Laboratories that run a liquid-handling robot overnight need their samples kept cold, or at incubation warmth, within the robot's reach. They need a temperature-controlled drawer stack for six deep well plates that hangs under the robot's rail, keeps the plates dark and runs day and night. Robot and staff both open it, and reach the plates from above.

Two grooves cross the rail's underside, 52.5 mm apart, 8.5 mm wide at the mouth and 6.5 mm deep. Each has a front flank leaning back at 45 degrees, and a rear lip 3 mm thick, undercut by 2 mm. The front groove lies about 30 mm behind the stack's face. Neighbours hang close on both sides, so mounting is done from the front. The robot's arm pulls with a 12 mm magnet, 80.5 mm to either side of the stack's middle. The set point comes over RS-485. The laboratory supplies dry nitrogen and takes condensate away, both in 8 mm tube. Surfaces are wiped with 70% ethanol.

| Target | Value |
|---|---|
| Plates | six, SBS footprint 127.76 x 85.48 mm, up to 44 mm high, 0.3 kg full |
| Set point | 4 to 37 °C, in rooms up to 25 °C |
| Supply | 24 V DC, 150 W at most |
| Bay under the rail | 220 wide, 260 high, 450 mm deep without plugs and tubes |
| Empty mass | 9 kg at most |
| Pull to open a drawer | 12 N at most |
| Gap from a plate being lifted out to the stack's face | 10 mm at least |
| Sag of an open drawer under 20 N | 1 mm at most |
| Volume | 300 a year |
| Cost to make | 1,200 euros at most |

## Design

**Three drawers, two plates deep**

The bay decides the layout. Two plates side by side take 171 mm. Slides, liner, foam and jacket add 51 mm, which makes 222 mm before any nest wall, and the bay has 220. Six single drawers at a pitch of 65 mm stand 390 mm high against 260. Two drawers of three plates add one nest pitch of 103 mm to a depth of 408 mm, and 511 mm is too deep. So there are three drawers, each with two plates one behind the other, long side across.

The rear plate sets the travel. Its back edge lies 194.6 mm behind the jacket's front edge, and the drawer fronts' faces lie 13 mm ahead of that edge. A 10 mm gap therefore needs 217.6 mm of travel. A stock 300 mm ball slide that opens 220 mm gives it.

The housing is 194 mm wide, and 198.9 mm over its side screws. I leave the rest of the bay free: a fingertip gets 19.5 mm beside each drawer front's end.

**Pumping heat both ways from 24 V**

A compressor uses less current, but it needs a separate heater for 37 °C and a refrigerant circuit for a load of only about 20 W. Peltier modules cool or heat by polarity, and 150 W allows for their poor efficiency. Two 12 V modules in series suit the supply directly; a single one would see twice its voltage.

I estimate a load of 18.5 W at 4 °C in a 25 °C room, against 22.5 W pumped. Both figures need testing. The modules sit between an extruded hot sink and an aluminium cold block with a skived, finely finned sink in front. Four M3 screws on conical washers press them with 600 N each: 2,400 N over 3,200 mm² is 0.75 MPa. Bimetal cut-outs open at 70 °C on the hot side and 60 °C on the cold block, whatever the controller does. The set point enters by a 3-pin RS-485 socket; the control board's circuit isn't in the model yet and must be designed.

**A cold liner that meets no warm metal**

The chamber is a folded aluminium liner in closed-cell foam: 12 mm at the sides, 19 at the roof, 8 under the floor and 10 behind. Where the liner must be held, the holder is PVC: a front frame and a liner back. An aluminium frame would join the cold liner to the warm housing all round. The hot sink stands 4 mm off the bulkhead on polyamide spacers, and polyamide screws hold each drawer front to its tray.

**Air round the plates, water out at the back**

An 80 mm fan draws air through the cold fins and blows it forward through a baffle and along the plates. It returns through six PVC channels above the slides. Their bores total 1,720 mm², so an estimated 25 m³/h moves at about 4 m/s.

Condensate falls on a floor that drops 1 degree, or 5.3 mm over its 302 mm. The drain's bore has its lowest edge 0.7 mm below the floor's surface there, and falls at 7 degrees. A second port lets in dry nitrogen; both take 8 mm tube. The seam between the liner's two sheets runs along the side walls at 133 mm height, clear of the wet floor; only the sealed joints with frame and liner back get wet.

**Drawers that hold themselves shut**

Two pairs of 5 mm magnets hold each front. They are sunk 0.1 mm, so they never strike; two strips on the front's back meet the frame instead and leave a 1 mm gap. A silicone lip laps the opening by 2 mm and is bent 0.8 mm in that gap. It seals without sliding or carrying the closing force, and with PVC and aluminium keeps the plates dark in shut drawers. I estimate a pull of 9 N to part the magnets, then 2 N to run the slides.

Nickel-plated steel pads, 14 mm across, face the arm's magnet at 80.5 mm. Scallops in the frame let fingers behind the fronts' ends. An open tray's rear wall stands in the frame's opening and covers about 60% of it, which slows the loss of cold air.

Each nest measures 128.4 x 86.2 mm. Spring clips push the plate against the far wall, so the wells come back to the same place front to back; sideways 0.6 mm of play remains.

**Hanging by the front 75 mm**

The rail holds only the front of a deep box. Each of two clamps has two rows of hooked teeth, 5.5 mm high. A slide with wedge teeth runs up to 2.8 mm forward against the grooves' 45 degree flanks, which pulls the hooks onto the rear lips. One M4 screw drives it, reached through a hole in the frame.

A 12.7 mm square aluminium bar carries the load back from each clamp to the bulkhead. Stack and full plates weigh 9.9 kg, or 97 N. With the centre of mass taken, on the safe side, as 190 mm back, the bulkhead takes 97 x 190/315 = 58.5 N, or 29 N a bar. The moment at the rear pin, 246 mm away, is 7.1 N m. The pin's slot leaves a section modulus of 213 mm³, so the stress is 33 MPa. Even tripled at the slot's edge it is 100 MPa, and 6061-T6 yields at 240. A taller bar would sag less but eat into the 5 mm of foam left beneath it.

**Shapes for 300 a year**

The cost aim rules out large moulds. A tool of, say, 30,000 euros for the frame would add 100 euros to each unit in the first year. Frame, fronts and liner back are therefore milled from PVC plate, with round inside corners. Housing, liner and trays are laser-cut and folded from aluminium sheet of one thickness, 1.5 mm, with clinched nuts for threads. Steel of that thickness would add 1.5 kg in the jacket alone and break the mass limit.

Nest plates and clamps are milled; bars and cold block are sawn from stock sections. Flat foam is die-cut, and the pocketed roof is routed. Only the seal, at 900 a year and with no stock equivalent, gets a mould. Slides, fans, modules, cut-outs, sockets, tube fittings and fasteners are bought.

**Building from the bulkhead outward**

1. Screw the base to the bulkhead.
2. Join the liner's two halves, then add slides, ducts, liner back with baffle and inner fan, and foam. Screw this box to the bulkhead.
3. Cement in the port tubes, lay in the bars with their clamps, fit the frame, then the jacket.
4. Build the cooling unit on the bench and insert it from behind. Its 78.6 x 100 mm cold sink passes an 85 x 103 mm hatch, so it also comes out that way for service.
5. Fit the rear cover with outer fan, control board and sockets, then the drawers.

**Check against the brief**

| Target | Verdict |
|---|---|
| Plates | met: six nests, 48.6 mm from nest floor to the top of the opening for 44 mm plates |
| 4 to 37 °C | to be tested; designed for 4 to 40 °C, with 4 °C estimated to hold in rooms up to 27 °C |
| Supply | to be tested; estimated 130 W at switch-on |
| Bay | met: 198.9 of 220 wide, about 230 of 260 below the rail, 408 of 450 mm deep |
| Mass | met: 8.07 of 9 kg |
| Pull | to be tested; estimated 9 N |
| Lifting gap | met: 12.4 mm, from the rear plate's flange |
| Sag under 20 N | to be tested; the slides' rails still overlap by 77 mm |
| Volume | met: no process here needs more than 300 a year |
| Cost | not costed; folded sheet, milled plate, stock sections and bought slides serve it, but prices must be summed against 1,200 euros |
| 70% ethanol | PVC, silicone and aluminium stand it; a paint that does must be specified |
| Day and night | not shown; rated lives of fans and slides must be compared with their use |

These weak spots stay open:

- The cooling margin is thin. At 4 °C the fins run near 0 °C, so the controller must pause now and then to thaw them. If 4 °C doesn't hold through the pauses, the foam must be thicker.
- Foam under the bars and clamps is only 5 mm thick. Whether they sweat must be worked out for the room's humidity.
- The bars let the back sag by about 1 mm. Most of that is steady, and the robot can be taught with it.
- The front plate's flange has only 5.9 mm before the tray's front wall, and 3.4 mm at the tips of the front's screws, so a gripper should hold plates by their short ends, above the tray screws' tips, which leave 2.8 mm there.
- The scallops reach only 2 mm behind the fronts' ends, which is a small hold for fingers. They must reach further in if gloved fingers slip.

design.py (build123d, millimetres) builds the pieces and their assembly, and ends with product, the parts list, where each made piece names the folder of its shop programs. Its other words: bodies: what moves as one, the first standing still; joins: how the copies of a body hold; joints: a tree, each at 0 in the pose drawn; after: joints that move first; lifts_off: kept on by its weight, or free to be pulled out; stops: copies that meet at the end of a range; couples: gears, screws, belts and cables; cables: drawn only; order: each copy with the way it comes from, and how far; show: about six seconds of the product at work; stands: false if it is held, hung or bolted down; mounted: what a wall, door or bench holds; comes_out: pulls right out; bends: pressed aside as the other moves; carries: the load of its use; yearly: how many are made in a year; spec: the ratings, loads, sizes and flows of such a product. Part 1 of 2:

FILE: design.py
"""Peltier-cooled stack of three drawers for six deep well plates."""
import math

from build123d import *


SIDES = (-1, 1)
T = 1.52  # all aluminium sheet, and its inside bend radius
BEND = 2 * T
RELIEF = 1  # corner cut-outs reach this far past the bends
CLEAR = {2.5: 2.9, 3: 3.4, 4: 4.5}
PITCHES = {2.5: 0.45, 3: 0.5, 4: 0.7}
CLINCH = {3: (4.2, 6.3, 1.5), 4: (5.4, 7.9, 2)}  # hole, body diameter, body height

# Housing
WIDTH, HEIGHT, DEPTH = 194, 227, 330
INSIDE_X, INSIDE_Z = WIDTH / 2 - T, HEIGHT - T
CORE_X = INSIDE_X - 0.25  # frame, base and bulkhead leave room for the jacket's folds and coat
SEAM_Z, SEAM_GAP, LAP_SCREW_Z = 67, 0.4, 14  # the base's flange makes up the right side, as the brake folds no deeper U
JACKET_SCREW_Y, JACKET_SCREW_Z = 325, (8.5, HEIGHT / 2, HEIGHT - 8.5)
SIDE_SCREW_Y, SET_HOLE = 4.5, 4.2  # the frame's screws have room for the liner's length to vary
WINDOW_W, WINDOW_Y = 23, (3.5, 81.5)
BASE_Y, BASE_Z, BASE_LIP, TAB_W, TAB_H, BASE_SCREW_X, BASE_SCREW_Y, BASE_SCREW_Z = 0.3, 3, 9, 30, 13.5, 60, 5, 11
BULKHEAD_Y, BULKHEAD_H = 315, 223.5
REAR_Y = BULKHEAD_Y + T

# Liner
SIDE_FOAM, ROOF_FOAM, FLOOR_FOAM, BACK_FOAM = 12, 19, 8, 10
BACK_T, RIM_W, RIM_L, BACK_LOW = 3, 2.5, 5, 6  # the back wall is plastic, so that the cooler doesn't chill the liner
LINER_X, LINER_L, LINER_TOP, LINER_SEAM = INSIDE_X - SIDE_FOAM, BULKHEAD_Y - BACK_FOAM - BACK_T, INSIDE_Z - ROOF_FOAM, 133
FLOOR_Z, FALL = 18, 1  # the floor falls by so many degrees to the drain
REBATE_PLAY, REBATE_TOP, LEAD_IN = 0.25, 0.6, 0.6
DUCT_Y, DUCT_DEEP, DUCT_WALL, DUCT_GAP, DUCT_H, TOP_DUCT_H = (30, 240), 11, 1, 1, 35, 22  # they draw the air back from the front
PORTS = [(0, 18, 7), (57, 34, 0)]  # drain and purge: x, z at the wall, degrees of fall
PORT_D, PORT_L, PORT_BORE, SPIGOT_D, SPIGOT_L, PORT_SEAT, PORT_BOSS, PORT_HOLE = 14.29, 65, 8.8, 12, 11, 3, 20, 15.5
PIPE_D, PIPE_PITCH, PIPE_DEEP = 9.73, 0.907, 8  # G1/8

# Front frame; heights are those of the lowest drawer
FRAME_FACE, FRAME_BROW, FRAME_BACK, BROW_Z = 7, 2, 10, 212
FRAME_R, SPIGOT_TOP = 4, 224.5
DRAWER_PITCH = 65
LEVELS = [k * DRAWER_PITCH for k in range(3)]
FRONT_Z = 48
OPENING_W, OPENING_H, OPENING_R = 160, 54, 6
SCALLOP_R, SCALLOP_IN, SCALLOP_DEEP, SCALLOP_Z = 23, 8.5, 4, 49
KEY_HOLE = 5.5

# Drawer
FRONT_W, FRONT_H, FRONT_T, FRONT_R, FRONT_GAP = 181, 62, 5, 4.5, 1
PLUG_PLAY, PLUG_T = 4, 6
STOP_W, STOP_H = 6.4, 52  # two strips round the magnets meet the frame and stop the drawer
FRONT_Y = -FRAME_FACE - FRONT_GAP  # the front's back
PAD_D, PAD_T, PAD_EDGE, PAD_SINK, PAD_X, PAD_Z = 14, 2, 0.9, 5.8, 80.5, 34
FRONT_SCREW_X, FRONT_BORE, FRONT_BORE_DEEP = 60, 6, 3
MAGNET_D, MAGNET_H, MAGNET_X, MAGNET_Z = 5, 2, 86.4, 27
MAGNET_SEAT, MAGNET_DEEP = MAGNET_D + 0.1, MAGNET_H + 0.1  # sunk, so that the magnets never strike each other
SEAL_T, SEAL_H, BEAD = 1.2, 4, 0.7  # the seal's sleeve, and its bead in the plug's groove
LIP_L, LIP_RISE, LIP_ROOT, LIP_TIP = 6, 1.2, 0.8, 0.6  # it laps the opening by 2, and the frame's face bends it by 0.8
GROOVE_W = 2.5  # narrower than the bead, which it pinches all round
SLIDE_H, SLIDE_L, SLIDE_T, SLIDE_Y, SLIDE_Z, STROKE = 27, 300, 10, 0.5, 36, 220
SLIDE_ROOM = SLIDE_T + 0.25  # the slides take 10 to 10.5
CABINET_HOLES, RAIL_HOLES = (37, 261), (35, 150)
TRAY_X, TRAY_Y, TRAY_Z = LINER_X - T - SLIDE_ROOM, (FRONT_Y + PLUG_T, 216), 23
TRAY_SIDE, TRAY_WALL = 21, 50
VENT, VENT_PITCH, VENT_Z = (24, 14, 3), 32, 26
PLATE_L, PLATE_W, PLATE_H = 127.76, 85.48, 44  # SBS deep well plate
NEST_L, NEST_W, NEST_DEEP, NEST_LEAD, NEST_RELIEF = 128.4, 86.2, 4.5, 0.8, 5  # SBS nest
NEST_Y, NEST_PITCH, NEST_RIM, NEST_T, NEST_GRIP = 100, 103, 4, 6.35, 96
NEST_FLOOR = TRAY_Z + T + NEST_T - NEST_DEEP
NEST_WINDOW = (100, 60, 8)
RECESS_R, RECESS_SIDE, RECESS_FRONT = 8, 2.2, 1.3  # in the nest plate's edge, so that it lifts out past the tray's nuts and screws
NEST_MARK = (-57, 36)  # the hole under well A1
PLATE_OFFSET = (NEST_PITCH + NEST_W - PLATE_W) / 2  # the clips push each plate to the far wall
CLIP_X, CLIP_W, CLIP_T, CLIP_R, CLIP_FOOT, CLIP_RISE, CLIP_LEG, CLIP_LEAN = 40, 10, 0.3, 1.2, 6.6, 11.5, 12, 12

# Rail clamps
CLAMP_X, CLAMP_W, CLAMP_Y, CLAMP_Z = 50, 22, 4, 211.5
DECK_Z, TOOTH_H, TOOTH_FOOT, TOOTH_L, TOOTH_PITCH, HOOK, HOOK_T = 228.5, 5.5, 15, 7, 52.5, 1, 2
CLAMP_END = TOOTH_FOOT + TOOTH_PITCH + TOOTH_L
CHANNEL_W, CHANNEL_Z, JAW_PLAY, JAW_TRAVEL, JAW_SET = 10, 219, 0.1, 2.8, (0, 1.4)
CLAMP_SCREW_Z, JAW_THREAD, WEB_Y, MOUTH_W, CROSS_SLOT = 223, 14.5, (8.4, TOOTH_FOOT - JAW_TRAVEL), 8, 3.5
GUIDE_Y, GUIDE_D, GUIDE_L, GUIDE_BORE, GUIDE_SLOT = 45, 4, 4, 7.5, JAW_TRAVEL + 0.3
BAR, BAR_THREAD, BAR_SCREW_Y, BAR_SCREW_Z, DOWEL_D, DOWEL_IN = 12.7, 12, (34, 58), 215.3, 5, 8
PIN_D, PIN_L, PIN_Y, NOSE_OUT = 4, 12, (24, 69), 4  # two pins level each clamp on its bar, and one in its nose keeps it from rolling
PIN_SLOT = (PIN_D + 0.6, PIN_D + 0.05)  # the rear pin's seat runs along the bar, so that the pins' distance may vary
BAR_Y, CLAMP_WASHER = FRAME_BACK + 0.5, (8, 0.5, 4.3)
BAR_X, BAR_Z = CLAMP_X + (CLAMP_W + BAR) / 2, CLAMP_Z + BAR / 2
NOTCH_W, NOTCH_Y, NOTCH_Z, NOTCH_R = 25, 3.3, 209.5, 3.3

# Cooling unit: it is built on the bench, and goes in from behind
PELTIER, PELTIER_T, PELTIER_PITCH, COOLER_Z = 40, 4, 44, 145
FIN, FIN_ROOT, FIN_TIP = 1.6, 0.8, 0.5
HOT_Y, HOT_Z, HOT_L, HOT_BASE, HOT_FIN_H, HOT_FINS, HOT_PITCH = REAR_Y + PELTIER_T, 152.5, 140, 8, 27, 21, 5.75
HOT_W, EAR_T, POST_X, POST_Z, POST_L = 160, 6, 70, (94, 203), 55
STACK_X, STACK_THREAD, STACK_BORE, CUTOUT_PITCH = 6 * HOT_PITCH, 6, 8, 24
BLOCK_W, BLOCK_H, BLOCK_T, SENSOR_Z, SENSOR_THREAD = 44.45, 88, 12, -8, 6
GUARD, GUARD_Z, GUARD_ROOM = (20, 7.5, 4), 12, 32  # the cut-out against overheating the samples
BLOCK_Y, COLD_Y = REAR_Y - BLOCK_T / 2, REAR_Y - BLOCK_T
COLD_L, COLD_BASE, COLD_FIN, COLD_FIN_H, COLD_FINS, COLD_PITCH = 100, 9, 0.6, 32, 27, 3
COLD_W = (COLD_FINS - 1) * COLD_PITCH + COLD_FIN
HATCH_W, HATCH_H, HATCH_R, COLLAR_W, COLLAR_Z = 85, 103, 4.2, 104, (86, 201)  # cold sink and inner fan pass through it
COLLAR_SCREW_X, COLLAR_SCREW_Z, COLLAR_THREAD, BAFFLE_POST_Z, BAFFLE_POST_L = 47.5, 30, 9.5, 48, 65
GASKET_W, GASKET_H, GASKET_T = 116, 124, 6
LEAD_X, LEAD_W = -23, 6  # the leads lie in an open notch and channel, which soft putty seals
BAFFLE_W, BAFFLE_Z, BAFFLE_Y, AIR_SENSOR_Z = 141, (18, 204.4), LINER_L - BAFFLE_POST_L, -46
FAN_T, FAN_FLANGE = 25, 4
INNER_FAN, OUTER_FAN = (80, 71.5, 35), (120, 105, 42)  # side, screw pitch, hub
GRILLE_SLOT, GRILLE_PITCH = 5, 7.5

# Rear cover and what it carries
COVER_W, COVER_Z, COVER_Y = 166, (20, INSIDE_Z - 0.5), HOT_Y + EAR_T + POST_L  # y: inside of its back
SLOT_W, SLOT_Y = 120, (324, 352)
SOCKET_X, SOCKET_Z, SOCKET_D, SOCKET_PINS, SOCKET_TAIL = 62, 68, 16, 3.8, 12
BOARD_W, BOARD_H, BOARD_T, BOARD_Z, BOARD_POST = 92, 60, 1.6, 57, 8
BOARD_Y = COVER_Y + T - BOARD_POST
BOARD_HOLES = [(x * (BOARD_W / 2 - 4), y * (BOARD_H / 2 - 4)) for x in SIDES for y in SIDES]
HEADERS = {"J1": (36, 14, 3.96), "J2": (-41, 14, 2.5), "J3": (10, 23, 3.96), "J4": (-7, 24, 2.5),
           "J5": (-16, 24, 2.5), "J6": (-25, 24, 2), "J7": (-34, 24, 2), "J8": (-17.5, 15, 2)}  # pin 1 and pitch

STACK_SCREWS = [(s * STACK_X, k * PELTIER_PITCH / 2) for s in SIDES for k in SIDES]
COLLAR_SCREWS, BAFFLE_POSTS = ([(s * COLLAR_SCREW_X, k * z) for s in SIDES for k in SIDES] for z in (COLLAR_SCREW_Z, BAFFLE_POST_Z))
POSTS = [(s * POST_X, z) for s in SIDES for z in POST_Z]
JACKET_SCREWS = [(s, LAP_SCREW_Z if s > 0 and z < SEAM_Z else z) for s in SIDES for z in JACKET_SCREW_Z]
ON_FLOOR, HANGING = (Align.CENTER, Align.CENTER, Align.MIN), (Align.CENTER, Align.CENTER, Align.MAX)
UP, DOWN, FRONT, BACK = (0, 0, 1), (0, 0, -1), (0, -1, 0), (0, 1, 0)


def at(x, y, z, way=UP, turn=0):
    """A place whose own z axis points the given way."""
    return Location(Plane((x, y, z), (0, 1, 0) if way[0] else (1, 0, 0), way)) * Rot(0, 0, turn)


def fallen(z, run, degrees):
    return z - run * math.tan(math.radians(degrees))


def square(pitch):
    return [(s * pitch / 2, k * pitch / 2) for s in SIDES for k in SIDES]


def drilled(places, d, depth=None):
    with Locations(*places):
        Hole(d / 2, depth) if depth else Cylinder(d / 2, 40, mode=Mode.SUBTRACT)


def tapped(places, d, depth):
    """Blind threads, drilled three pitches deeper."""
    drilled(places, d, depth)
    drilled(places, d - PITCHES[d], depth + 3 * PITCHES[d])


def pan(width, length, left=0, right=0, front=0, back=0, lap=(0, 0)):
    """A sheet on z = 0 with flanges of these heights folded up; lap lengthens the end and side flanges toward the corners."""
    flanges, corner = (front, right, back, left), BEND + RELIEF
    with BuildPart() as sheet:
        with BuildSketch():
            with Locations((T * (bool(left) - bool(right)), T * (bool(front) - bool(back)))):
                Rectangle(width - BEND * (bool(left) + bool(right)), length - BEND * (bool(front) + bool(back)))
        extrude(amount=T)
        for k, high in enumerate(flanges):
            span, reach = (length, width) if k % 2 else (width, length)
            before, after = (corner * bool(flanges[n % 4]) for n in (k - 1, k + 1))
            if high and after:
                with Locations(Rot(0, 0, 90 * k) * Pos(span / 2, -reach / 2)):
                    Box(2 * corner, 2 * corner, T, align=ON_FLOOR, mode=Mode.SUBTRACT)
            if high:
                edge = Rot(0, 0, 90 * k) * Pos((before - after) / 2, BEND - reach / 2, BEND)
                with BuildSketch(Plane(edge * Location(Plane.YZ))):
                    Circle(BEND)
                    Circle(T, mode=Mode.SUBTRACT)
                    Rectangle(BEND, BEND, align=Align.MAX, mode=Mode.INTERSECT)
                extrude(amount=(span - before - after) / 2, both=True)
            if high > BEND:
                with BuildSketch(Plane(edge * Pos(0, -T, 0) * Location(Plane.XZ))) as flange:
                    Rectangle(span - before - after + 2 * lap[k % 2], high - BEND, align=(Align.CENTER, Align.MIN))
                    if lap[k % 2]:
                        fillet(flange.vertices(), 0.75 * lap[k % 2])
                extrude(amount=T)
    return sheet.part


def grille(fan):
    """A fan's air slots and screw holes."""
    side, pitch, _ = fan
    radius, count = side / 2 - 3, int((side - 10) / GRILLE_PITCH)
    with BuildSketch() as holes:
        for k in range(count):
            x = (k - (count - 1) / 2) * GRILLE_PITCH
            long = round(math.sqrt(radius**2 - x**2)) - 2
            with Locations(*[(x, s * (long / 2 + 2)) for s in SIDES]):
                SlotOverall(long, GRILLE_SLOT, rotation=90)
        with Locations(*square(pitch)):
            Circle(CLEAR[4] / 2)
    return holes.sketch


def rounded(x0, y0, x1, y1, radius):
    """A rectangle with round corners, by its edges."""
    with BuildSketch() as shape:
        with Locations(((x0 + x1) / 2, (y0 + y1) / 2)):
            RectangleRounded(abs(x1 - x0), abs(y1 - y0), radius)
    return shape.sketch


def sink(shape, z, depth):
    """Cuts a flat shape down from the level z."""
    extrude(shape.moved(Pos(0, 0, z)), depth, dir=DOWN, mode=Mode.SUBTRACT)


# ---- Housing; the sheets' cut edges are broken 0.3 before coating, and are drawn square

def make_jacket():
    with BuildPart() as jacket:
        with Locations(at(0, DEPTH / 2, HEIGHT, DOWN)):
            add(pan(WIDTH, DEPTH, left=HEIGHT, right=HEIGHT - SEAM_Z))
        drilled([at(s * WIDTH / 2, JACKET_SCREW_Y, z, (s, 0, 0)) for s, z in JACKET_SCREWS], CLEAR[3])
        drilled([at(s * WIDTH / 2, SIDE_SCREW_Y, HEIGHT / 2, (s, 0, 0)) for s in SIDES], SET_HOLE)
        for s in SIDES:
            sink(rounded(s * CLAMP_X - WINDOW_W / 2, WINDOW_Y[0], s * CLAMP_X + WINDOW_W / 2, WINDOW_Y[1], 0.5), HEIGHT, T)
    return jacket.part


def frame_outline():
    with BuildSketch() as outline:
        Rectangle(WIDTH, HEIGHT, align=(Align.CENTER, Align.MIN))
        fillet(outline.vertices().group_by(Axis.Y)[0], FRAME_R)
        fillet(outline.vertices().group_by(Axis.Y)[-1], BEND)
    return outline.sketch


def rebate(y):
    """The seat for the liner's end at y."""
    return rounded(-LINER_X - REBATE_PLAY, fallen(FLOOR_Z, y, FALL) - REBATE_PLAY, LINER_X + REBATE_PLAY, LINER_TOP + REBATE_TOP, NOTCH_R)


SPIGOT = rounded(-CORE_X, BASE_Z + T, CORE_X, SPIGOT_TOP, BEND)
NOSE_SLOT, NOSE_DEEP = Pos(0, BAR_SCREW_Z) * SlotOverall(PIN_D + 0.7, PIN_D + 0.1), NOTCH_Y - CLAMP_Y + NOSE_OUT + 0.5
NOTCHES = [rounded(s * CLAMP_X - NOTCH_W / 2, NOTCH_Z, s * CLAMP_X + NOTCH_W / 2, HEIGHT + 8, NOTCH_R) for s in SIDES]
SCALLOP_X = WIDTH / 2 - SCALLOP_IN + SCALLOP_R
FRAME_MAGNETS = [(s * MAGNET_X, MAGNET_Z + z) for z in LEVELS for s in SIDES]
FRAME_SCREWS = [((s * CORE_X, HEIGHT / 2, -SIDE_SCREW_Y), (s, 0, 0)) for s in SIDES]
FRAME_SCREWS += [((s * BASE_SCREW_X, BASE_Z + T, -BASE_SCREW_Y), FRONT) for s in SIDES]


def make_frame():
    """Face up, with z = 0 at the jacket's edge."""
    with BuildPart() as frame:
        extrude(frame_outline(), FRAME_FACE)
        extrude(SPIGOT, -FRAME_BACK)
        with Locations((0, BROW_Z, FRAME_BROW)):
            Box(WIDTH, HEIGHT, FRAME_FACE, align=(Align.CENTER, Align.MIN, Align.MIN), mode=Mode.SUBTRACT)
        sink(rebate(0), 0, FRAME_BACK)
        chamfer(frame.faces().sort_by(Axis.Z)[0].edges(), LEAD_IN)
        with BuildSketch():
            with Locations(*[(0, FRONT_Z + z) for z in LEVELS]):
                RectangleRounded(OPENING_W, OPENING_H, OPENING_R)
        extrude(amount=FRAME_FACE, mode=Mode.SUBTRACT)
        drilled([(s * SCALLOP_X, SCALLOP_Z + z, FRAME_FACE) for z in LEVELS for s in SIDES], 2 * SCALLOP_R, SCALLOP_DEEP)
        drilled([(x, y, FRAME_FACE) for x, y in FRAME_MAGNETS], MAGNET_SEAT, MAGNET_DEEP)
        for s, notch in zip(SIDES, NOTCHES):
            sink(notch, -NOTCH_Y, FRAME_BACK)
            sink(NOSE_SLOT.moved(Pos(s * CLAMP_X, 0)), NOSE_DEEP - NOTCH_Y, NOSE_DEEP)
        drilled([(s * CLAMP_X, CLAMP_SCREW_Z) for s in SIDES], KEY_HOLE)
        with Locations(*[at(s * BAR_X, BAR_Z, -FRAME_BACK, DOWN) for s in SIDES]):
            CounterSinkHole(DOWEL_D / 2 + 0.05, DOWEL_D / 2 + LEAD_IN, DOWEL_IN + 0.5, 90)
        drilled([at(*point, way) for point, way in FRAME_SCREWS], 3, FLOOR_Z - BASE_Z)
    return frame.part


def make_base():
    side, corner = SEAM_Z - SEAM_GAP - BASE_Z, BEND + RELIEF
    with BuildPart() as base:
        with Locations(((WIDTH / 2 - CORE_X) / 2, (BASE_Y + BULKHEAD_Y) / 2)):
            add(pan(WIDTH / 2 + CORE_X, BULKHEAD_Y - BASE_Y, left=BASE_LIP, right=side, back=TAB_H))
        with Locations((0, BULKHEAD_Y)), GridLocations(2 * BASE_SCREW_X, 0, 3, 1):  # two tabs stay of the rear flange
            Box(2 * BASE_SCREW_X - TAB_W, 2 * corner, TAB_H, align=ON_FLOOR, mode=Mode.SUBTRACT)
        with Locations((-CORE_X, 0)):  # room for the frame
            Box(2 * corner, 2 * (FRAME_BACK + RELIEF), BASE_LIP, align=ON_FLOOR, mode=Mode.SUBTRACT)
        with Locations((INSIDE_X, BULKHEAD_Y - corner, BEND)):  # the lap over the bulkhead
            Box(T, DEPTH - BULKHEAD_Y + corner, side - BEND, align=Align.MIN)
        drilled([at(WIDTH / 2, JACKET_SCREW_Y, LAP_SCREW_Z - BASE_Z, (1, 0, 0))], CLEAR[3])
        drilled([(s * BASE_SCREW_X, BASE_SCREW_Y) for s in SIDES], SET_HOLE)
        drilled([at(s * BASE_SCREW_X, BULKHEAD_Y, BASE_SCREW_Z - BASE_Z, BACK) for s in SIDES], CLINCH[3][0])
    return base.part


def make_bulkhead():
    lip = DEPTH - 0.2 - BULKHEAD_Y
    with BuildPart() as bulkhead:
        with Locations(at(0, 0, BULKHEAD_H / 2, BACK)):
            add(pan(2 * CORE_X, BULKHEAD_H, left=lip, right=lip))
        drilled([at(s * CORE_X, JACKET_SCREW_Y - BULKHEAD_Y, z, (s, 0, 0)) for s, z in JACKET_SCREWS], CLINCH[3][0], T)
        with BuildSketch(Plane.XZ):
            add(rounded(-HATCH_W / 2 - 0.5, COLLAR_Z[0] + 4, HATCH_W / 2 + 0.5, COLLAR_Z[1] - 4, 1))
            for places, d in ((POSTS, 4), ([(x, fallen(z, REAR_Y - T / 2 - LINER_L, fall)) for x, z, fall in PORTS], PORT_HOLE),
                              ([(s * BAR_X, BAR_Z) for s in SIDES], CLEAR[4]), ([(s * BASE_SCREW_X, BASE_SCREW_Z) for s in SIDES], CLEAR[3]),
                              ([(x, COOLER_Z + z) for x, z in COLLAR_SCREWS], CLEAR[3])):
                with Locations(*places):
                    Circle(d / 2)
        extrude(amount=-T, mode=Mode.SUBTRACT)
    return bulkhead.part


def make_cover():
    """Its origin lies on the outside of its back."""
    low, high = COVER_Z
    deep = COVER_Y + T - REAR_Y - 0.5
    with BuildPart() as cover:
        with Locations(at(0, 0, (low + high) / 2, FRONT)):
            add(pan(COVER_W, high - low, deep, deep, deep, deep, lap=(1.8, 3.3)))
        for start, z in ((SLOT_Y[0], high), (BULKHEAD_Y, low + T)):  # the lower slot is open for the drain
            sink(rounded(-SLOT_W / 2, start - COVER_Y - T, SLOT_W / 2, SLOT_Y[1] - COVER_Y - T, 0.5), z, T)
        with BuildSketch(Plane.XZ):
            with Locations((0, HOT_Z)):
                add(grille(OUTER_FAN))
            for places, d in ((POSTS, CLEAR[4]), ([PORTS[1][:2]], PORT_HOLE), ([(s * SOCKET_X, SOCKET_Z) for s in SIDES], SOCKET_D + 0.2),
                              ([(x, BOARD_Z + y) for x, y in BOARD_HOLES], CLINCH[3][0])):
                with Locations(*places):
                    Circle(d / 2)
        extrude(amount=T, mode=Mode.SUBTRACT)
    return cover.part


# ---- Liner and insulation

SLIDE_SCREWS = [(SLIDE_Y + y, SLIDE_Z + z) for z in LEVELS for y in CABINET_HOLES]
FLOOR_AT, BACK_AT = Pos(0, 0, FLOOR_Z) * Rot(-FALL, 0, 0), at(0, LINER_L, 0, FRONT)


def make_liner_trough():
    """Its floor lies level here, so the edges of its walls lean by the fall."""
    level = FLOOR_AT.inverse()
    with BuildPart() as trough:
        with Locations((0, LINER_L / 2)):
            add(pan(2 * LINER_X, LINER_L, left=BEND, right=BEND))
        with BuildSketch(Plane.YZ.offset(-LINER_X), Plane.YZ.offset(LINER_X - T)):
            Polygon((0, BEND), (LINER_L, BEND), *[tuple((level * Pos(0, y, LINER_SEAM)).position)[1:] for y in (LINER_L, 0)], align=None)
        extrude(amount=T)
        drilled([level * at(s * LINER_X, y, z, (s, 0, 0)) for s in SIDES for y, z in SLIDE_SCREWS], CLINCH[4][0])
    return trough.part


def make_liner_hood():
    with BuildPart() as hood:
        with Locations(at(0, LINER_L / 2, LINER_TOP, DOWN)):
            add(pan(2 * LINER_X, LINER_L, left=LINER_TOP - LINER_SEAM, right=LINER_TOP - LINER_SEAM))
        drilled([at(s * LINER_X, y, z, (s, 0, 0)) for s in SIDES for y, z in SLIDE_SCREWS], CLINCH[4][0])
    return hood.part


BACK_X, BACK_DEEP = LINER_X + REBATE_PLAY + RIM_W, BACK_T + BACK_FOAM
BACK_OUTLINE = rounded(-BACK_X, BACK_LOW, BACK_X, LINER_TOP + REBATE_TOP + RIM_W, NOTCH_R + RIM_W)
HATCH = RectangleRounded(HATCH_W, HATCH_H, HATCH_R)
LEAD_NOTCH = (LEAD_X, COOLER_Z - HATCH_H / 2)
BOSSES = [rounded(-COLLAR_W / 2, COLLAR_Z[0], COLLAR_W / 2, COLLAR_Z[1], 3)]
BOSSES += [Pos(x, fallen(z, BACK_T + BACK_FOAM / 2, fall)) * Circle(PORT_BOSS / 2) for x, z, fall in PORTS]
PORT_SEATS = [Pos(x, z) * Rot(180 - fall, 0, 0) * Pos(0, 0, PORT_SEAT) for x, z, fall in PORTS]


def make_liner_back():
    """Chamber side up. Its collar is screwed to the bulkhead and carries the liner."""
    with BuildPart() as back:
        extrude(BACK_OUTLINE.moved(Pos(0, 0, -BACK_T)), BACK_T + RIM_L)
        sink(rebate(LINER_L), RIM_L, RIM_L)
        chamfer(back.faces().sort_by(Axis.Z)[-1].inner_wires()[0].edges(), LEAD_IN)
        for boss in BOSSES:
            extrude(boss, BACK_DEEP, dir=DOWN)
        sink(HATCH.moved(Pos(0, COOLER_Z)), 0, BACK_DEEP)
        drilled([LEAD_NOTCH], LEAD_W)
        tapped([(x, COOLER_Z + z) for x, z in BAFFLE_POSTS], 3, COLLAR_THREAD)
        tapped([at(x, COOLER_Z + z, -BACK_DEEP, DOWN) for x, z in COLLAR_SCREWS], 3, COLLAR_THREAD)
        with Locations(*PORT_SEATS):
            CounterSinkHole(PORT_BORE / 2, SPIGOT_D / 2 + 0.05, BACK_DEEP, 118)
    return back.part


def make_port_tube():
    with BuildPart() as tube:
        Cylinder(SPIGOT_D / 2, SPIGOT_L, align=ON_FLOOR)
        with Locations((0, 0, SPIGOT_L)):
            Cylinder(PORT_D / 2, PORT_L - SPIGOT_L, align=ON_FLOOR)
        Hole(PORT_BORE / 2)
        drilled([(0, 0, PORT_L)], PIPE_D, PIPE_DEEP)
    return tube.part


def make_duct(high):
    """A channel whose legs are bonded to the liner's wall."""
    with BuildPart() as duct:
        with BuildSketch():
            Rectangle(high, DUCT_DEEP, align=(Align.CENTER, Align.MIN))
            with Locations((0, DUCT_WALL)):
                Rectangle(high - 2 * DUCT_WALL, DUCT_DEEP, align=(Align.CENTER, Align.MIN), mode=Mode.SUBTRACT)
        extrude(amount=(DUCT_Y[1] - DUCT_Y[0]) / 2, both=True)
    return duct.part


def make_floor_foam():
    with BuildPart() as foam:
        extrude(rounded(BEND + 0.5 - CORE_X, FRAME_BACK + 0.3, CORE_X - BEND - 0.5, LINER_L - RIM_L, 2), FLOOR_FOAM)
    return foam.part


def make_side_foam():
    """It is pressed over the liner's nuts and the back's rim, and is drawn flat"""
    ends = (FRAME_BACK, BULKHEAD_Y)
    with BuildPart() as foam:
        with BuildSketch() as outline:
            Polygon(*[(y, fallen(FLOOR_Z, y, FALL)) for y in ends], *[(y, LINER_TOP) for y in ends[::-1]], align=None)
            fillet(outline.vertices(), 2)
        extrude(amount=SIDE_FOAM)
    return foam.part


def make_back_foam():
    with BuildPart() as foam:
        with BuildSketch():
            add(rounded(-LINER_X, BACK_LOW, LINER_X, LINER_TOP, 2))
            add([BOSSES[0], BOSSES[2]], mode=Mode.SUBTRACT)
            add(rounded(-PORT_BOSS / 2, 0, PORT_BOSS / 2, PORTS[0][1] + PORT_BOSS / 2, 6), mode=Mode.SUBTRACT)
            for s in SIDES:
                add(rounded(s * (BASE_SCREW_X - TAB_W / 2 - 1), 0, s * WIDTH, BASE_Z + TAB_H + 0.5, 2), mode=Mode.SUBTRACT)
        extrude(amount=BACK_FOAM)
    return foam.part


ROOF = rounded(BEND - INSIDE_X - 2, FRAME_BACK, INSIDE_X - BEND + 2, BULKHEAD_Y, 2)
ROOF_POCKETS = [(s * BAR_X - 7.5, 0, s * BAR_X + 7.5, DEPTH) for s in SIDES]
ROOF_POCKETS += [(s * (CLAMP_X - 16), 0, s * (BAR_X + 7.5), WINDOW_Y[1]) for s in SIDES]
ROOF_DEEP, ROOF_R = INSIDE_Z - CLAMP_Z, 6.35


def make_roof_foam():
    """It is pressed over the back's rim, and is drawn flat"""
    with BuildPart() as foam:
        extrude(ROOF, ROOF_FOAM)
        for pocket in ROOF_POCKETS:
            sink(rounded(*pocket, ROOF_R), ROOF_FOAM, ROOF_DEEP)
    return foam.part


# ---- Drawer

PLUG, GROOVE = (RectangleRounded(OPENING_W - 2 * u, OPENING_H - 2 * u, OPENING_R - u) for u in (PLUG_PLAY, PLUG_PLAY + BEAD))
STOPS = [Pos(s * MAGNET_X, 0) * RectangleRounded(STOP_W, STOP_H, 2) for s in SIDES]
FRONT_SCREWS = [(s * FRONT_SCREW_X, PAD_Z - FRONT_Z) for s in SIDES]
FRONT_PADS = [(s * PAD_X, PAD_Z - FRONT_Z) for s in SIDES]
FRONT_MAGNETS = [(s * MAGNET_X, MAGNET_Z - FRONT_Z) for s in SIDES]


def make_drawer_front():
    with BuildPart() as front:
        with BuildSketch():
            RectangleRounded(FRONT_W, FRONT_H, FRONT_R)
        extrude(amount=FRONT_T)
        extrude(PLUG, -PLUG_T)
        sink(PLUG - GROOVE, -LIP_RISE, GROOVE_W)
        for stop in STOPS:
            extrude(stop, -FRONT_GAP)
        with Locations(*[(x, y, FRONT_T) for x, y in FRONT_SCREWS]):
            CounterBoreHole(CLEAR[3] / 2, FRONT_BORE / 2, FRONT_BORE_DEEP)
        drilled(FRONT_PADS, 2.5)
        drilled([at(x, y, -FRONT_GAP, DOWN) for x, y in FRONT_MAGNETS], MAGNET_SEAT, MAGNET_DEEP)
    return front.part


def make_pad():
    with BuildPart() as pad:
        Cylinder(PAD_D / 2, PAD_T, align=ON_FLOOR)
        chamfer(pad.edges().sort_by(Axis.Z)[-1], PAD_EDGE)
        with Locations((0, 0, PAD_T)):
            CounterSinkHole(CLEAR[2.5] / 2, PAD_SINK / 2, counter_sink_angle=90)
    return pad.part


def make_seal():
    """A lip that lies on the frame's face, and rubs nowhere; it is drawn free, into the frame and its groove's flank"""
    with BuildPart() as seal:
        with BuildSketch(Plane.XZ):
            with Locations((OPENING_W / 2 - PLUG_PLAY, 0)):
                Polygon((0, 0), (SEAL_T, 0), (LIP_L, LIP_RISE), (LIP_L, LIP_RISE + LIP_TIP), (SEAL_T, LIP_ROOT), (SEAL_T, SEAL_H),
                        (-BEAD, SEAL_H), (-BEAD, LIP_RISE), (0, LIP_RISE), align=None)
        sweep(path=PLUG.wire())
    return seal.part


def make_tray():
    front, back = TRAY_Y
    with BuildPart() as tray:
        with Locations((0, (front + back) / 2)):
            add(pan(2 * TRAY_X, back - front, TRAY_SIDE, TRAY_SIDE, TRAY_SIDE, TRAY_WALL))
        drilled([at(s * TRAY_X, SLIDE_Y + y, SLIDE_Z - TRAY_Z, (s, 0, 0)) for s in SIDES for y in RAIL_HOLES], CLINCH[4][0])
        drilled([at(s * FRONT_SCREW_X, front, PAD_Z - TRAY_Z, FRONT) for s in SIDES], CLINCH[3][0])
        drilled([(s * CLIP_X, NEST_Y) for s in SIDES], 3)
        with BuildSketch(Plane.XZ.offset(-back)):
            with Locations((0, VENT_Z)), GridLocations(VENT_PITCH, 0, 4, 1):
                RectangleRounded(*VENT)
        extrude(amount=T, mode=Mode.SUBTRACT)
    return tray.part


def nest_outline():
    side, end = NEST_L / 2 + NEST_RIM, (NEST_PITCH + NEST_W) / 2 + NEST_RIM
    with BuildSketch() as outline:
        RectangleRounded(2 * side, 2 * end, 3)
        with Locations(*[(s * (side + RECESS_R - RECESS_SIDE), SLIDE_Y + y - NEST_Y) for s in SIDES for y in RAIL_HOLES],
                       *[(s * FRONT_SCREW_X, RECESS_FRONT - RECESS_R - end) for s in SIDES]):
            Circle(RECESS_R, mode=Mode.SUBTRACT)
    return outline.sketch


NEST_OUTLINE = nest_outline()
NEST_CORNERS = [(s * NEST_L / 2, (n * NEST_PITCH + k * NEST_W) / 2) for n in SIDES for s in SIDES for k in SIDES]
NEST_MARKS = [(NEST_MARK[0], NEST_MARK[1] + n * NEST_PITCH / 2) for n in SIDES]


def make_nest_plate():
    with BuildPart() as nest:
        extrude(NEST_OUTLINE, NEST_T)
        with BuildSketch(Plane.XY.offset(NEST_T)):
            with GridLocations(0, NEST_PITCH, 1, 2):
                Rectangle(NEST_L, NEST_W)
            Rectangle(NEST_GRIP, NEST_PITCH)  # room for fingers and clips
        extrude(amount=-NEST_DEEP, mode=Mode.SUBTRACT)
        chamfer(nest.faces().sort_by(Axis.Z)[-1].inner_wires()[0].edges(), NEST_LEAD)
        with BuildSketch():
            with GridLocations(0, NEST_PITCH, 1, 2):
                RectangleRounded(*NEST_WINDOW)
        extrude(amount=NEST_T, mode=Mode.SUBTRACT)
        drilled(NEST_CORNERS, NEST_RELIEF)
        drilled([(s * CLIP_X, 0) for s in SIDES] + NEST_MARKS, CLEAR[3])
    return nest.part


def make_clip():
    """Two hairpin legs on one foot; each is drawn 0.9 into the flange of its plate, and presses with 2 N."""
    r = CLIP_R + CLIP_T / 2
    with BuildPart() as clip:
        with BuildSketch(Plane.YZ):
            with BuildLine():
                foot = Line((0, CLIP_T / 2), (CLIP_FOOT / 2, CLIP_T / 2))
                heel = JernArc(foot @ 1, foot % 1, r, 90)
                post = PolarLine(heel @ 1, CLIP_RISE, 90)
                bow = JernArc(post @ 1, post % 1, r, CLIP_LEAN - 180)
                PolarLine(bow @ 1, CLIP_LEG, CLIP_LEAN - 90)
            trace(line_width=CLIP_T)
            mirror(about=Plane.YZ)
        extrude(amount=CLIP_W / 2, both=True)
        drilled([(0, 0, CLIP_T)], 3.2, CLIP_T)
    return clip.part


# ---- Rail clamps

def teeth(width, hook):
    with BuildPart() as rows:
        with BuildSketch(Plane.YZ) as side:
            with Locations((TOOTH_FOOT, DECK_Z), (TOOTH_FOOT + TOOTH_PITCH, DECK_Z)):
                lip = [(TOOTH_L, TOOTH_H - HOOK_T), (TOOTH_L + hook, TOOTH_H - HOOK_T)] if hook else []
                Polygon((0, 0), (TOOTH_L, 0), *lip, (TOOTH_L + hook, TOOTH_H), (TOOTH_H, TOOTH_H), align=None)
            fillet(side.vertices().group_by(Axis.Y)[-1].sort_by(Axis.X)[1::2], 1)
        extrude(amount=width / 2, both=True)
    return rows.part


def clamp_channel(end):
    """The room for the screw's head, the slot for its shank in the web, and the slide's channel."""
    with BuildSketch() as channel:
        for width, y, far in ((MOUTH_W, WEB_Y[0] - CROSS_SLOT / 2, -1), (CHANNEL_W, WEB_Y[1] + CROSS_SLOT / 2, end)):
            with Locations((0, y)):
                SlotOverall(width + CROSS_SLOT, CROSS_SLOT)
            with Locations((0, (y + far) / 2)):
                Rectangle(width, abs(far - y))
        Rectangle(CLEAR[4], end, align=(Align.CENTER, Align.MIN))
    return channel.sketch


def make_clamp_body():
    with BuildPart() as body:
        with Locations((0, CLAMP_Y, CLAMP_Z)):
            Box(CLAMP_W, CLAMP_END + HOOK - CLAMP_Y, DECK_Z - CLAMP_Z, align=(Align.CENTER, Align.MIN, Align.MIN))
        with Locations((0, CLAMP_END, DECK_Z)):
            Box(CLAMP_W, HOOK, TOOTH_H - HOOK_T, align=(Align.CENTER, Align.MIN, Align.MAX), mode=Mode.SUBTRACT)
        chamfer(body.edges().filter_by(Axis.X).group_by(Axis.Y)[0].sort_by(Axis.Z)[-1], 0.5)
        add(teeth(CLAMP_W, HOOK))
        sink(clamp_channel(WINDOW_Y[1]), DECK_Z + TOOTH_H, DECK_Z + TOOTH_H - CHANNEL_Z)
        drilled([(0, GUIDE_Y, CHANNEL_Z)], 3)
        drilled([at(0, y, BAR_SCREW_Z, (1, 0, 0)) for y in BAR_SCREW_Y], CLEAR[4])
        drilled([at(0, y, BAR_SCREW_Z, (1, 0, 0)) for y in PIN_Y], PIN_D - 0.02)
        drilled([at(0, CLAMP_Y, BAR_SCREW_Z, FRONT)], PIN_D - 0.02, PIN_L - NOSE_OUT + 1)
    return body.part


def make_clamp_slide():
    width = CHANNEL_W - JAW_PLAY
    with BuildPart() as slide:
        with Locations((0, TOOTH_FOOT, CHANNEL_Z)):
            Box(width, CLAMP_END - TOOTH_FOOT, DECK_Z - CHANNEL_Z, align=(Align.CENTER, Align.MIN, Align.MIN))
        add(teeth(width, 0))
        for d, z in ((GUIDE_D + JAW_PLAY, CHANNEL_Z), (GUIDE_BORE, CHANNEL_Z + GUIDE_L - JAW_PLAY)):
            with BuildSketch(Plane.XY.offset(z)):
                with Locations((0, GUIDE_Y + GUIDE_SLOT / 2)):
                    SlotCenterToCenter(GUIDE_SLOT, d, rotation=90)
            extrude(amount=DECK_Z - z, mode=Mode.SUBTRACT)
        tapped([at(0, TOOTH_FOOT, CLAMP_SCREW_Z, FRONT)], 4, JAW_THREAD)
    return slide.part


def make_hanger_bar():
    with BuildPart() as bar:
        with Locations((0, BAR_Y)):
            Box(BAR, BULKHEAD_Y - BAR_Y, BAR, align=(Align.CENTER, Align.MIN, Align.CENTER))
        drilled([at(0, y, BAR_SCREW_Z - BAR_Z, (1, 0, 0)) for y in BAR_SCREW_Y], 4)
        drilled([at(0, PIN_Y[0], BAR_SCREW_Z - BAR_Z, (1, 0, 0))], PIN_D + 0.03)
        with BuildSketch(Plane.YZ):
            with Locations((PIN_Y[1], BAR_SCREW_Z - BAR_Z)):
                SlotOverall(*PIN_SLOT)
        extrude(amount=BAR / 2, both=True, mode=Mode.SUBTRACT)
        drilled([at(0, BAR_Y, 0, FRONT)], DOWEL_D - 0.02, DOWEL_IN + 1)
        tapped([at(0, BULKHEAD_Y, 0, BACK)], 4, BAR_THREAD)
    return bar.part


# ---- Cooling unit

def hot_section():
    """The extrusion, with its flat face on y = 0."""
    fins = [(k - HOT_FINS // 2) * HOT_PITCH for k in range(HOT_FINS)]
    with BuildSketch() as section:
        Rectangle(2 * fins[-1] + FIN, HOT_BASE, align=(Align.CENTER, Align.MIN))
        Rectangle(HOT_W, EAR_T, align=(Align.CENTER, Align.MIN))
        with Locations(*[(x, HOT_BASE) for x in fins]):
            Rectangle(FIN, HOT_FIN_H, align=(Align.CENTER, Align.MIN))
        fillet(section.vertices().filter_by(lambda v: abs(v.Y - HOT_BASE) < 0.01 and abs(v.X) < fins[-1]), FIN_ROOT)
        fillet(section.vertices().group_by(Axis.Y)[-1], FIN_TIP)
    return section.sketch


HOT_CLEAR = [(x, z - HOT_Z) for x, z in POSTS]
HOT_TAPPED = [(POST_X, k * CUTOUT_PITCH / 2) for k in SIDES] + [(-POST_X, 0)]
HOT_STACK = [(x, z + COOLER_Z - HOT_Z) for x, z in STACK_SCREWS]


def make_hot_sink():
    with BuildPart() as hot:
        extrude(hot_section(), HOT_L / 2, both=True)
        drilled([at(x, 0, z, FRONT) for x, z in HOT_CLEAR], CLEAR[4], EAR_T)
        drilled([at(x, 0, z, FRONT) for x, z in HOT_TAPPED], 3, EAR_T)
        drilled([at(x, 0, z, FRONT) for x, z in HOT_STACK], CLEAR[3], HOT_BASE)
        drilled([at(x, HOT_BASE + HOT_FIN_H, z, BACK) for x, z in HOT_STACK], STACK_BORE, HOT_FIN_H)
    return hot.part


def make_cold_sink():
    with BuildPart() as cold:
        with BuildSketch():
            Rectangle(COLD_W, COLD_BASE, align=(Align.CENTER, Align.MIN))
            with Locations((0, COLD_BASE)), GridLocations(COLD_PITCH, 0, COLD_FINS, 1):
                Rectangle(COLD_FIN, COLD_FIN_H, align=(Align.CENTER, Align.MIN))
        extrude(amount=COLD_L / 2, both=True)
        tapped([at(x, 0, z, FRONT) for x, z in STACK_SCREWS], 3, STACK_THREAD)
    return cold.part


def make_cold_block():
    with BuildPart() as block:
        Box(BLOCK_W, BLOCK_H, BLOCK_T, align=ON_FLOOR)
        tapped([at(-BLOCK_W / 2, SENSOR_Z, BLOCK_T / 2, (-1, 0, 0))], 3, SENSOR_THREAD)
    return block.part


def make_cooler_foam():
    """Two layers place the cold block and plug the hatch."""
    with BuildPart() as foam:
        with BuildSketch():
            add(HATCH)
            Rectangle(BLOCK_W, BLOCK_H, mode=Mode.SUBTRACT)
            add(rounded(-BLOCK_W / 2 - GUARD[2] - 1, -GUARD_ROOM, 0, GUARD_ROOM, 1), mode=Mode.SUBTRACT)  # for sensor and cut-out
        extrude(amount=BLOCK_T / 2)
        drilled(STACK_SCREWS, 6)
    return foam.part


def make_module_gasket():
    """Squeezed by a third, it places the modules and seals them and the hatch; it is drawn at its free thickness"""
    window = PELTIER + 0.2
    with BuildPart() as gasket:
        with BuildSketch():
            RectangleRounded(GASKET_W, GASKET_H, 2)
            with GridLocations(0, PELTIER_PITCH, 1, 2):
                Rectangle(window, window, mode=Mode.SUBTRACT)
            with Locations((LEAD_X, (PELTIER_PITCH + window) / 2)):
                Rectangle(LEAD_W, GASKET_H, align=(Align.CENTER, Align.MAX), mode=Mode.SUBTRACT)
        extrude(amount=GASKET_T)
        drilled(STACK_SCREWS, 4)
        drilled(COLLAR_SCREWS, 7)
    return gasket.part


def make_baffle():
    """It parts the chamber, so that the air comes back to the cold sink by the ducts only."""
    with BuildPart() as baffle:
        with BuildSketch():
            add(rounded(-BAFFLE_W / 2, BAFFLE_Z[0] - COOLER_Z, BAFFLE_W / 2, BAFFLE_Z[1] - COOLER_Z, 3))
            add(grille(INNER_FAN), mode=Mode.SUBTRACT)
        extrude(amount=T)
        drilled(BAFFLE_POSTS, CLEAR[3])
        drilled(square(INNER_FAN[1]), CLINCH[4][0])
        drilled([(0, AIR_SENSOR_Z)], CLINCH[3][0])
    return baffle.part


def make_board():
    with BuildPart() as board:
        with BuildSketch():
            Rectangle(BOARD_W, BOARD_H)
        extrude(amount=BOARD_T)
        drilled(BOARD_HOLES, 3.2)
    return board.part


# ---- Bought parts

HEADS = {("ISO7380", 3): (5.7, 1.65, 2), ("ISO7380", 4): (7.6, 2.2, 2.5), ("ISO4762", 3): (5.5, 3, 2.5), ("ISO4762", 4): (7, 4, 3),
         ("low", 4): (8, 1.5, 2)}


def make_screw(standard, d, length):
    across, high, key = HEADS[standard, d]
    with BuildPart() as screw:
        with BuildSketch(Plane.XZ):
            with BuildLine():
                land = 0.15 * high if standard == "ISO7380" else 0.9 * high
                Polyline((0.7 * key, high), (0, high), (0, -length), (d / 2, -length), (d / 2, 0), (across / 2, 0), (across / 2, land))
                if standard == "ISO7380":
                    RadiusArc((0.7 * key, high), (across / 2, land), 0.5 * across)
                else:
                    Polyline((across / 2, land), (across / 2 - 0.1 * high, high), (0.7 * key, high))
            make_face()
        revolve(axis=Axis.Z)
        with BuildSketch(Plane.XY.offset(high)):
            RegularPolygon(key / 2, 6, major_radius=False)
        extrude(amount=-0.6 * high, mode=Mode.SUBTRACT)
    return screw.part


def make_pad_screw():
    """Countersunk, cross recess; its origin is the head's face."""
    with BuildPart() as screw:
        Cone(1.25, 2.35, 1.1, align=HANGING)
        Cylinder(1.25, 6, align=HANGING)
        with Locations(Rot(0, 0, 0), Rot(0, 0, 90)):
            Wedge(1, 1.2, 0.6, -0.9, 0, 1.9, 0.6, rotation=(90, 0, 0), align=(Align.CENTER, Align.MAX, Align.CENTER), mode=Mode.SUBTRACT)
    return screw.part


def make_front_screw():
    with BuildPart() as screw:
        Cylinder(2.75, 2, align=ON_FLOOR)
        Cylinder(1.5, 12, align=HANGING)
        with Locations((0, 0, 2)):
            Box(6, 0.8, 0.9, align=HANGING, mode=Mode.SUBTRACT)
    return screw.part


def make_guide_screw():
    with BuildPart() as screw:
        Cylinder(1.5, 7, align=HANGING)
        Cylinder(GUIDE_D / 2, GUIDE_L, align=ON_FLOOR)
        with Locations((0, 0, GUIDE_L)):
            Cylinder(3.5, 3, align=ON_FLOOR)
        with BuildSketch(Plane.XY.offset(GUIDE_L + 3)):
            RegularPolygon(1, 6, major_radius=False)
        extrude(amount=-1.5, mode=Mode.SUBTRACT)
    return screw.part


def make_ring(d, high, bore=0):
    """Washers, magnets, pins, studs and clinch standoffs."""
    with BuildPart() as ring:
        Cylinder(d / 2, high, align=ON_FLOOR)
        if bore:
            Hole(bore / 2)
    return ring.part


def make_nut(d, flats, high):
    """A lock nut's collar is drawn as part of its hexagon"""
    with BuildPart() as nut:
        with BuildSketch():
            RegularPolygon(flats / 2, 6, major_radius=False)
            Circle(d / 2, mode=Mode.SUBTRACT)
        extrude(amount=high)
    return nut.part


def make_clinch_nut(d):
    shank, body, high = CLINCH[d]
    with BuildPart() as nut:
        Cylinder(body / 2, high, align=ON_FLOOR)
        Cylinder(shank / 2, 0.9, align=HANGING)
        Hole(d / 2)
    return nut.part


def make_standoff(d, flats, length, male):
    with BuildPart() as standoff:
        with BuildSketch():
            RegularPolygon(flats / 2, 6, major_radius=False)
        extrude(amount=length)
        drilled([(0, 0, length)] if male else [(0, 0, length), (0, 0, 0)], d, 3 * d)
        if male:
            Cylinder(d / 2, 2 * d, align=HANGING)
    return standoff.part

def slide_rail(height, web, lip, turned, length):
    """A rail of the ball slide, running from x = 0 to -length."""
    with BuildPart() as rail:
        with BuildSketch(Plane.YZ):
            with Locations((0, (web + lip) / 2)):
                Rectangle(height, abs(lip - web))
                Rectangle(height - 2, abs(lip - web) - 2, mode=Mode.SUBTRACT)
            with Locations((0, lip)):
                Rectangle(height - 2 - 2 * turned, 4, mode=Mode.SUBTRACT)
            with Locations(*BALL_TRACKS):
                Circle(1.8, mode=Mode.SUBTRACT)
        extrude(amount=-length)
    return rail.part


BALL_TRACKS = [(s * 11.2, 5.8) for s in SIDES]


def make_cabinet_rail():
    """The slide parts into its two rails for fitting; its cage, end stops and release are left off"""
    with BuildPart() as rail:
        add(slide_rail(SLIDE_H, 0, SLIDE_T - 0.8, 1.5, SLIDE_L))
        with Locations(*[at(-42, y, z, (1, 0, 0)) for y, z in BALL_TRACKS]):
            Cylinder(1.8, 75)  # the rows of balls
        with Locations((0.5 - SLIDE_L, 0)):
            Box(1, 9, 8, align=ON_FLOOR)
        drilled([(-x, 0) for x in CABINET_HOLES], 4.3)
    return rail.part


def make_drawer_rail():
    with BuildPart() as rail:
        add(slide_rail(19.8, SLIDE_ROOM, 3.2, 0, SLIDE_L - 3))
        drilled([(-x, 0) for x in RAIL_HOLES], 4.3)
    return rail.part


def make_fan_frame(side, pitch, hub):
    """The air leaves at z = 0."""
    with BuildPart() as frame:
        with BuildSketch(Plane.XY, Plane.XY.offset(FAN_T - FAN_FLANGE)):
            RectangleRounded(side, side, (side - pitch) * 0.42)
        extrude(amount=FAN_FLANGE)
        Cylinder(side / 2 - 0.2, FAN_T, align=ON_FLOOR)
        Hole(side / 2 - 2)
        Cylinder(hub / 2, 3, align=ON_FLOOR)
        with Locations(Rot(0, 0, 0), Rot(0, 0, 90)):
            Box(side - 2, 4.4, 3, align=ON_FLOOR)
        drilled([(x, y, FAN_T) for x, y in square(pitch)], 4.3, FAN_T)
    return frame.part


def make_fan_rotor(side, pitch, hub):
    with BuildPart() as rotor:
        with Locations((0, 0, 14)):
            Cylinder(hub / 2, 21.2)
            with PolarLocations(side / 4 + 3, 7):
                Box(side / 2 - 8, 24, 1.2, rotation=(50, 0, 0))
            Cylinder(side / 2 - 3.5, 21.2, mode=Mode.INTERSECT)
    return rotor.part


def make_peltier():
    with BuildPart() as module:
        Box(PELTIER, PELTIER, PELTIER_T, align=ON_FLOOR)
    return module.part


def make_cutout():
    with BuildPart() as switch:
        with BuildSketch():
            SlotOverall(32, 8)
            Circle(10)
        extrude(amount=0.7)
        Cylinder(7.5, 11, align=ON_FLOOR)
        with GridLocations(12, 0, 2, 1):
            Box(0.8, 6.3, 20, align=ON_FLOOR)
        drilled([(s * CUTOUT_PITCH / 2, 0) for s in SIDES], CLEAR[3])
    return switch.part


def make_block_cutout():
    with BuildPart() as switch:
        Box(*GUARD, align=HANGING)
    return switch.part


def make_thermistor():
    with BuildPart() as probe:
        Cylinder(3.5, 0.8, align=ON_FLOOR)
        with Locations((0, 4)):
            Box(3.5, 4, 0.8, align=ON_FLOOR)
        with Locations((0, 10)):
            Box(3.5, 9, 3.5, align=ON_FLOOR)
        Hole(1.6)
    return probe.part


def make_socket(pins):
    with BuildPart() as socket:
        with Locations((0, 0, -7.5)):
            Cylinder(SOCKET_D / 2, 19, align=ON_FLOOR)
        Cylinder(9.5, 2.5, align=HANGING)
        drilled([(0, 0, 11.5)], 13.2, 10.5)
        with Locations((0, 0, -SOCKET_TAIL)), PolarLocations(SOCKET_PINS, pins):
            Cylinder(0.75, 21.5, align=ON_FLOOR)
    return socket.part


def make_fitting():
    with BuildPart() as fitting:
        add(make_nut(6, 14, 5))
        Cylinder(6.9, 18.5, align=ON_FLOOR)
        Cylinder(6, 21, align=ON_FLOOR)
        Cylinder(PIPE_D / 2, 6, align=HANGING)
        drilled([(0, 0, 21)], 8.2, 18.5)
        Hole(3)
    return fitting.part


def make_plate():
    with BuildPart() as plate:
        with BuildSketch():
            RectangleRounded(PLATE_L, PLATE_W, 3.2)
        extrude(amount=2.41)
        with BuildSketch():
            RectangleRounded(124, 81.7, 2)
        extrude(amount=PLATE_H)
        with BuildSketch(Plane.XY.offset(PLATE_H)):
            with GridLocations(9, 9, 12, 8):
                Rectangle(8.2, 8.2)
        extrude(amount=3 - PLATE_H, mode=Mode.SUBTRACT)
    return plate.part


PAIRS = [(z, s) for z in LEVELS for s in SIDES]
FACE_Y = FRONT_Y - FRONT_T
INNER_FAN_AT, OUTER_FAN_AT = at(0, BAFFLE_Y, COOLER_Z, BACK), at(0, COVER_Y - FAN_T, HOT_Z, BACK)
PORT_AT = [BACK_AT * seat for seat in PORT_SEATS]


def duct_at(z, s, high):
    """Over the slide of the drawer at z."""
    return at(s * (LINER_X - T - DUCT_DEEP), sum(DUCT_Y) / 2, SLIDE_Z + z + (SLIDE_H + high) / 2 + DUCT_GAP, FRONT, -90 * s)


if __name__ == "__main__":
    m3x5, m3x6, m3x10 = (make_screw("ISO7380", 3, length) for length in (5, 6, 10))
    m4x6, m4x10, m4x12 = make_screw("low", 4, 6), make_screw("ISO7380", 4, 10), make_screw("ISO7380", 4, 12)
    m3x30, m4x16, m4x30 = make_screw("ISO4762", 3, 30), make_screw("ISO4762", 4, 16), make_screw("ISO4762", 4, 30)
    clinch3, clinch4, nut3, nut4 = make_clinch_nut(3), make_clinch_nut(4), make_nut(3, 5.5, 2.4), make_nut(4, 7, 5)
    washer, magnet, pad, pad_screw, front_screw = make_ring(7, 0.8, 3.2), make_ring(MAGNET_D, MAGNET_H), make_pad(), make_pad_screw(), make_front_screw()
    front, seal, tray, nest, clip, plate = make_drawer_front(), make_seal(), make_tray(), make_nest_plate(), make_clip(), make_plate()
    cabinet_rail, drawer_rail, side_foam, cooler_foam = make_cabinet_rail(), make_drawer_rail(), make_side_foam(), make_cooler_foam()
    body, slide, bar, pin, tube = make_clamp_body(), make_clamp_slide(), make_hanger_bar(), make_ring(PIN_D, PIN_L), make_port_tube()
    slides = [at(s * (LINER_X - T), SLIDE_Y, SLIDE_Z + z, (-s, 0, 0), 180) for z, s in PAIRS]
    assembly = Compound(children=[
        Location() * make_jacket(),  # Jacket-1
        at(0, 0, 0, FRONT) * make_frame(),  # Frame-1
        at(0, 0, BASE_Z) * make_base(),  # Base-1
        at(0, BULKHEAD_Y, 0) * make_bulkhead(),  # Bulkhead-1
        at(0, COVER_Y + T, 0) * make_cover(),  # Cover-1
        *[at(s * WIDTH / 2, JACKET_SCREW_Y, z, (s, 0, 0)) * m3x6 for s, z in JACKET_SCREWS],  # Jacket screw
        *[at(s * (CORE_X - T), JACKET_SCREW_Y, z, (-s, 0, 0)) * clinch3 for s, z in JACKET_SCREWS],  # Jacket nut
        *[at(s * WIDTH / 2, SIDE_SCREW_Y, HEIGHT / 2, (s, 0, 0)) * make_ring(9, 0.8, 3.2) for s in SIDES],  # Side washer
        *[at(s * (WIDTH / 2 + 0.8), SIDE_SCREW_Y, HEIGHT / 2, (s, 0, 0)) * m3x10 for s in SIDES],  # Side screw
        *[at(s * BASE_SCREW_X, BASE_SCREW_Y, BASE_Z, DOWN) * m3x10 for s in SIDES],  # Frame screw
        *[at(s * BASE_SCREW_X, REAR_Y, BASE_SCREW_Z, BACK) * m3x6 for s in SIDES],  # Base screw
        *[at(s * BASE_SCREW_X, BULKHEAD_Y - T, BASE_SCREW_Z, FRONT) * clinch3 for s in SIDES],  # Base nut
        *[at(x, MAGNET_DEEP - FRAME_FACE, z, FRONT) * magnet for x, z in FRAME_MAGNETS],  # Frame magnet

        FLOOR_AT * make_liner_trough(),  # Liner trough-1
        Location() * make_liner_hood(),  # Liner hood-1
        BACK_AT * make_liner_back(),  # Liner back-1
        *[at(x, REAR_Y, COOLER_Z + z, BACK) * m3x10 for x, z in COLLAR_SCREWS],  # Collar screw
        *[place * tube for place in PORT_AT],  # Port tube
        *[place * Pos(0, 0, PORT_L) * make_fitting() for place in PORT_AT],  # Push-in fitting
        FLOOR_AT * Pos(0, 0, -FLOOR_FOAM) * make_floor_foam(),  # Floor foam-1
        *[at(x, 0, 0, (1, 0, 0)) * side_foam for x in (-INSIDE_X, LINER_X)],  # Side foam
        at(0, BULKHEAD_Y, 0, FRONT) * make_back_foam(),  # Back foam-1
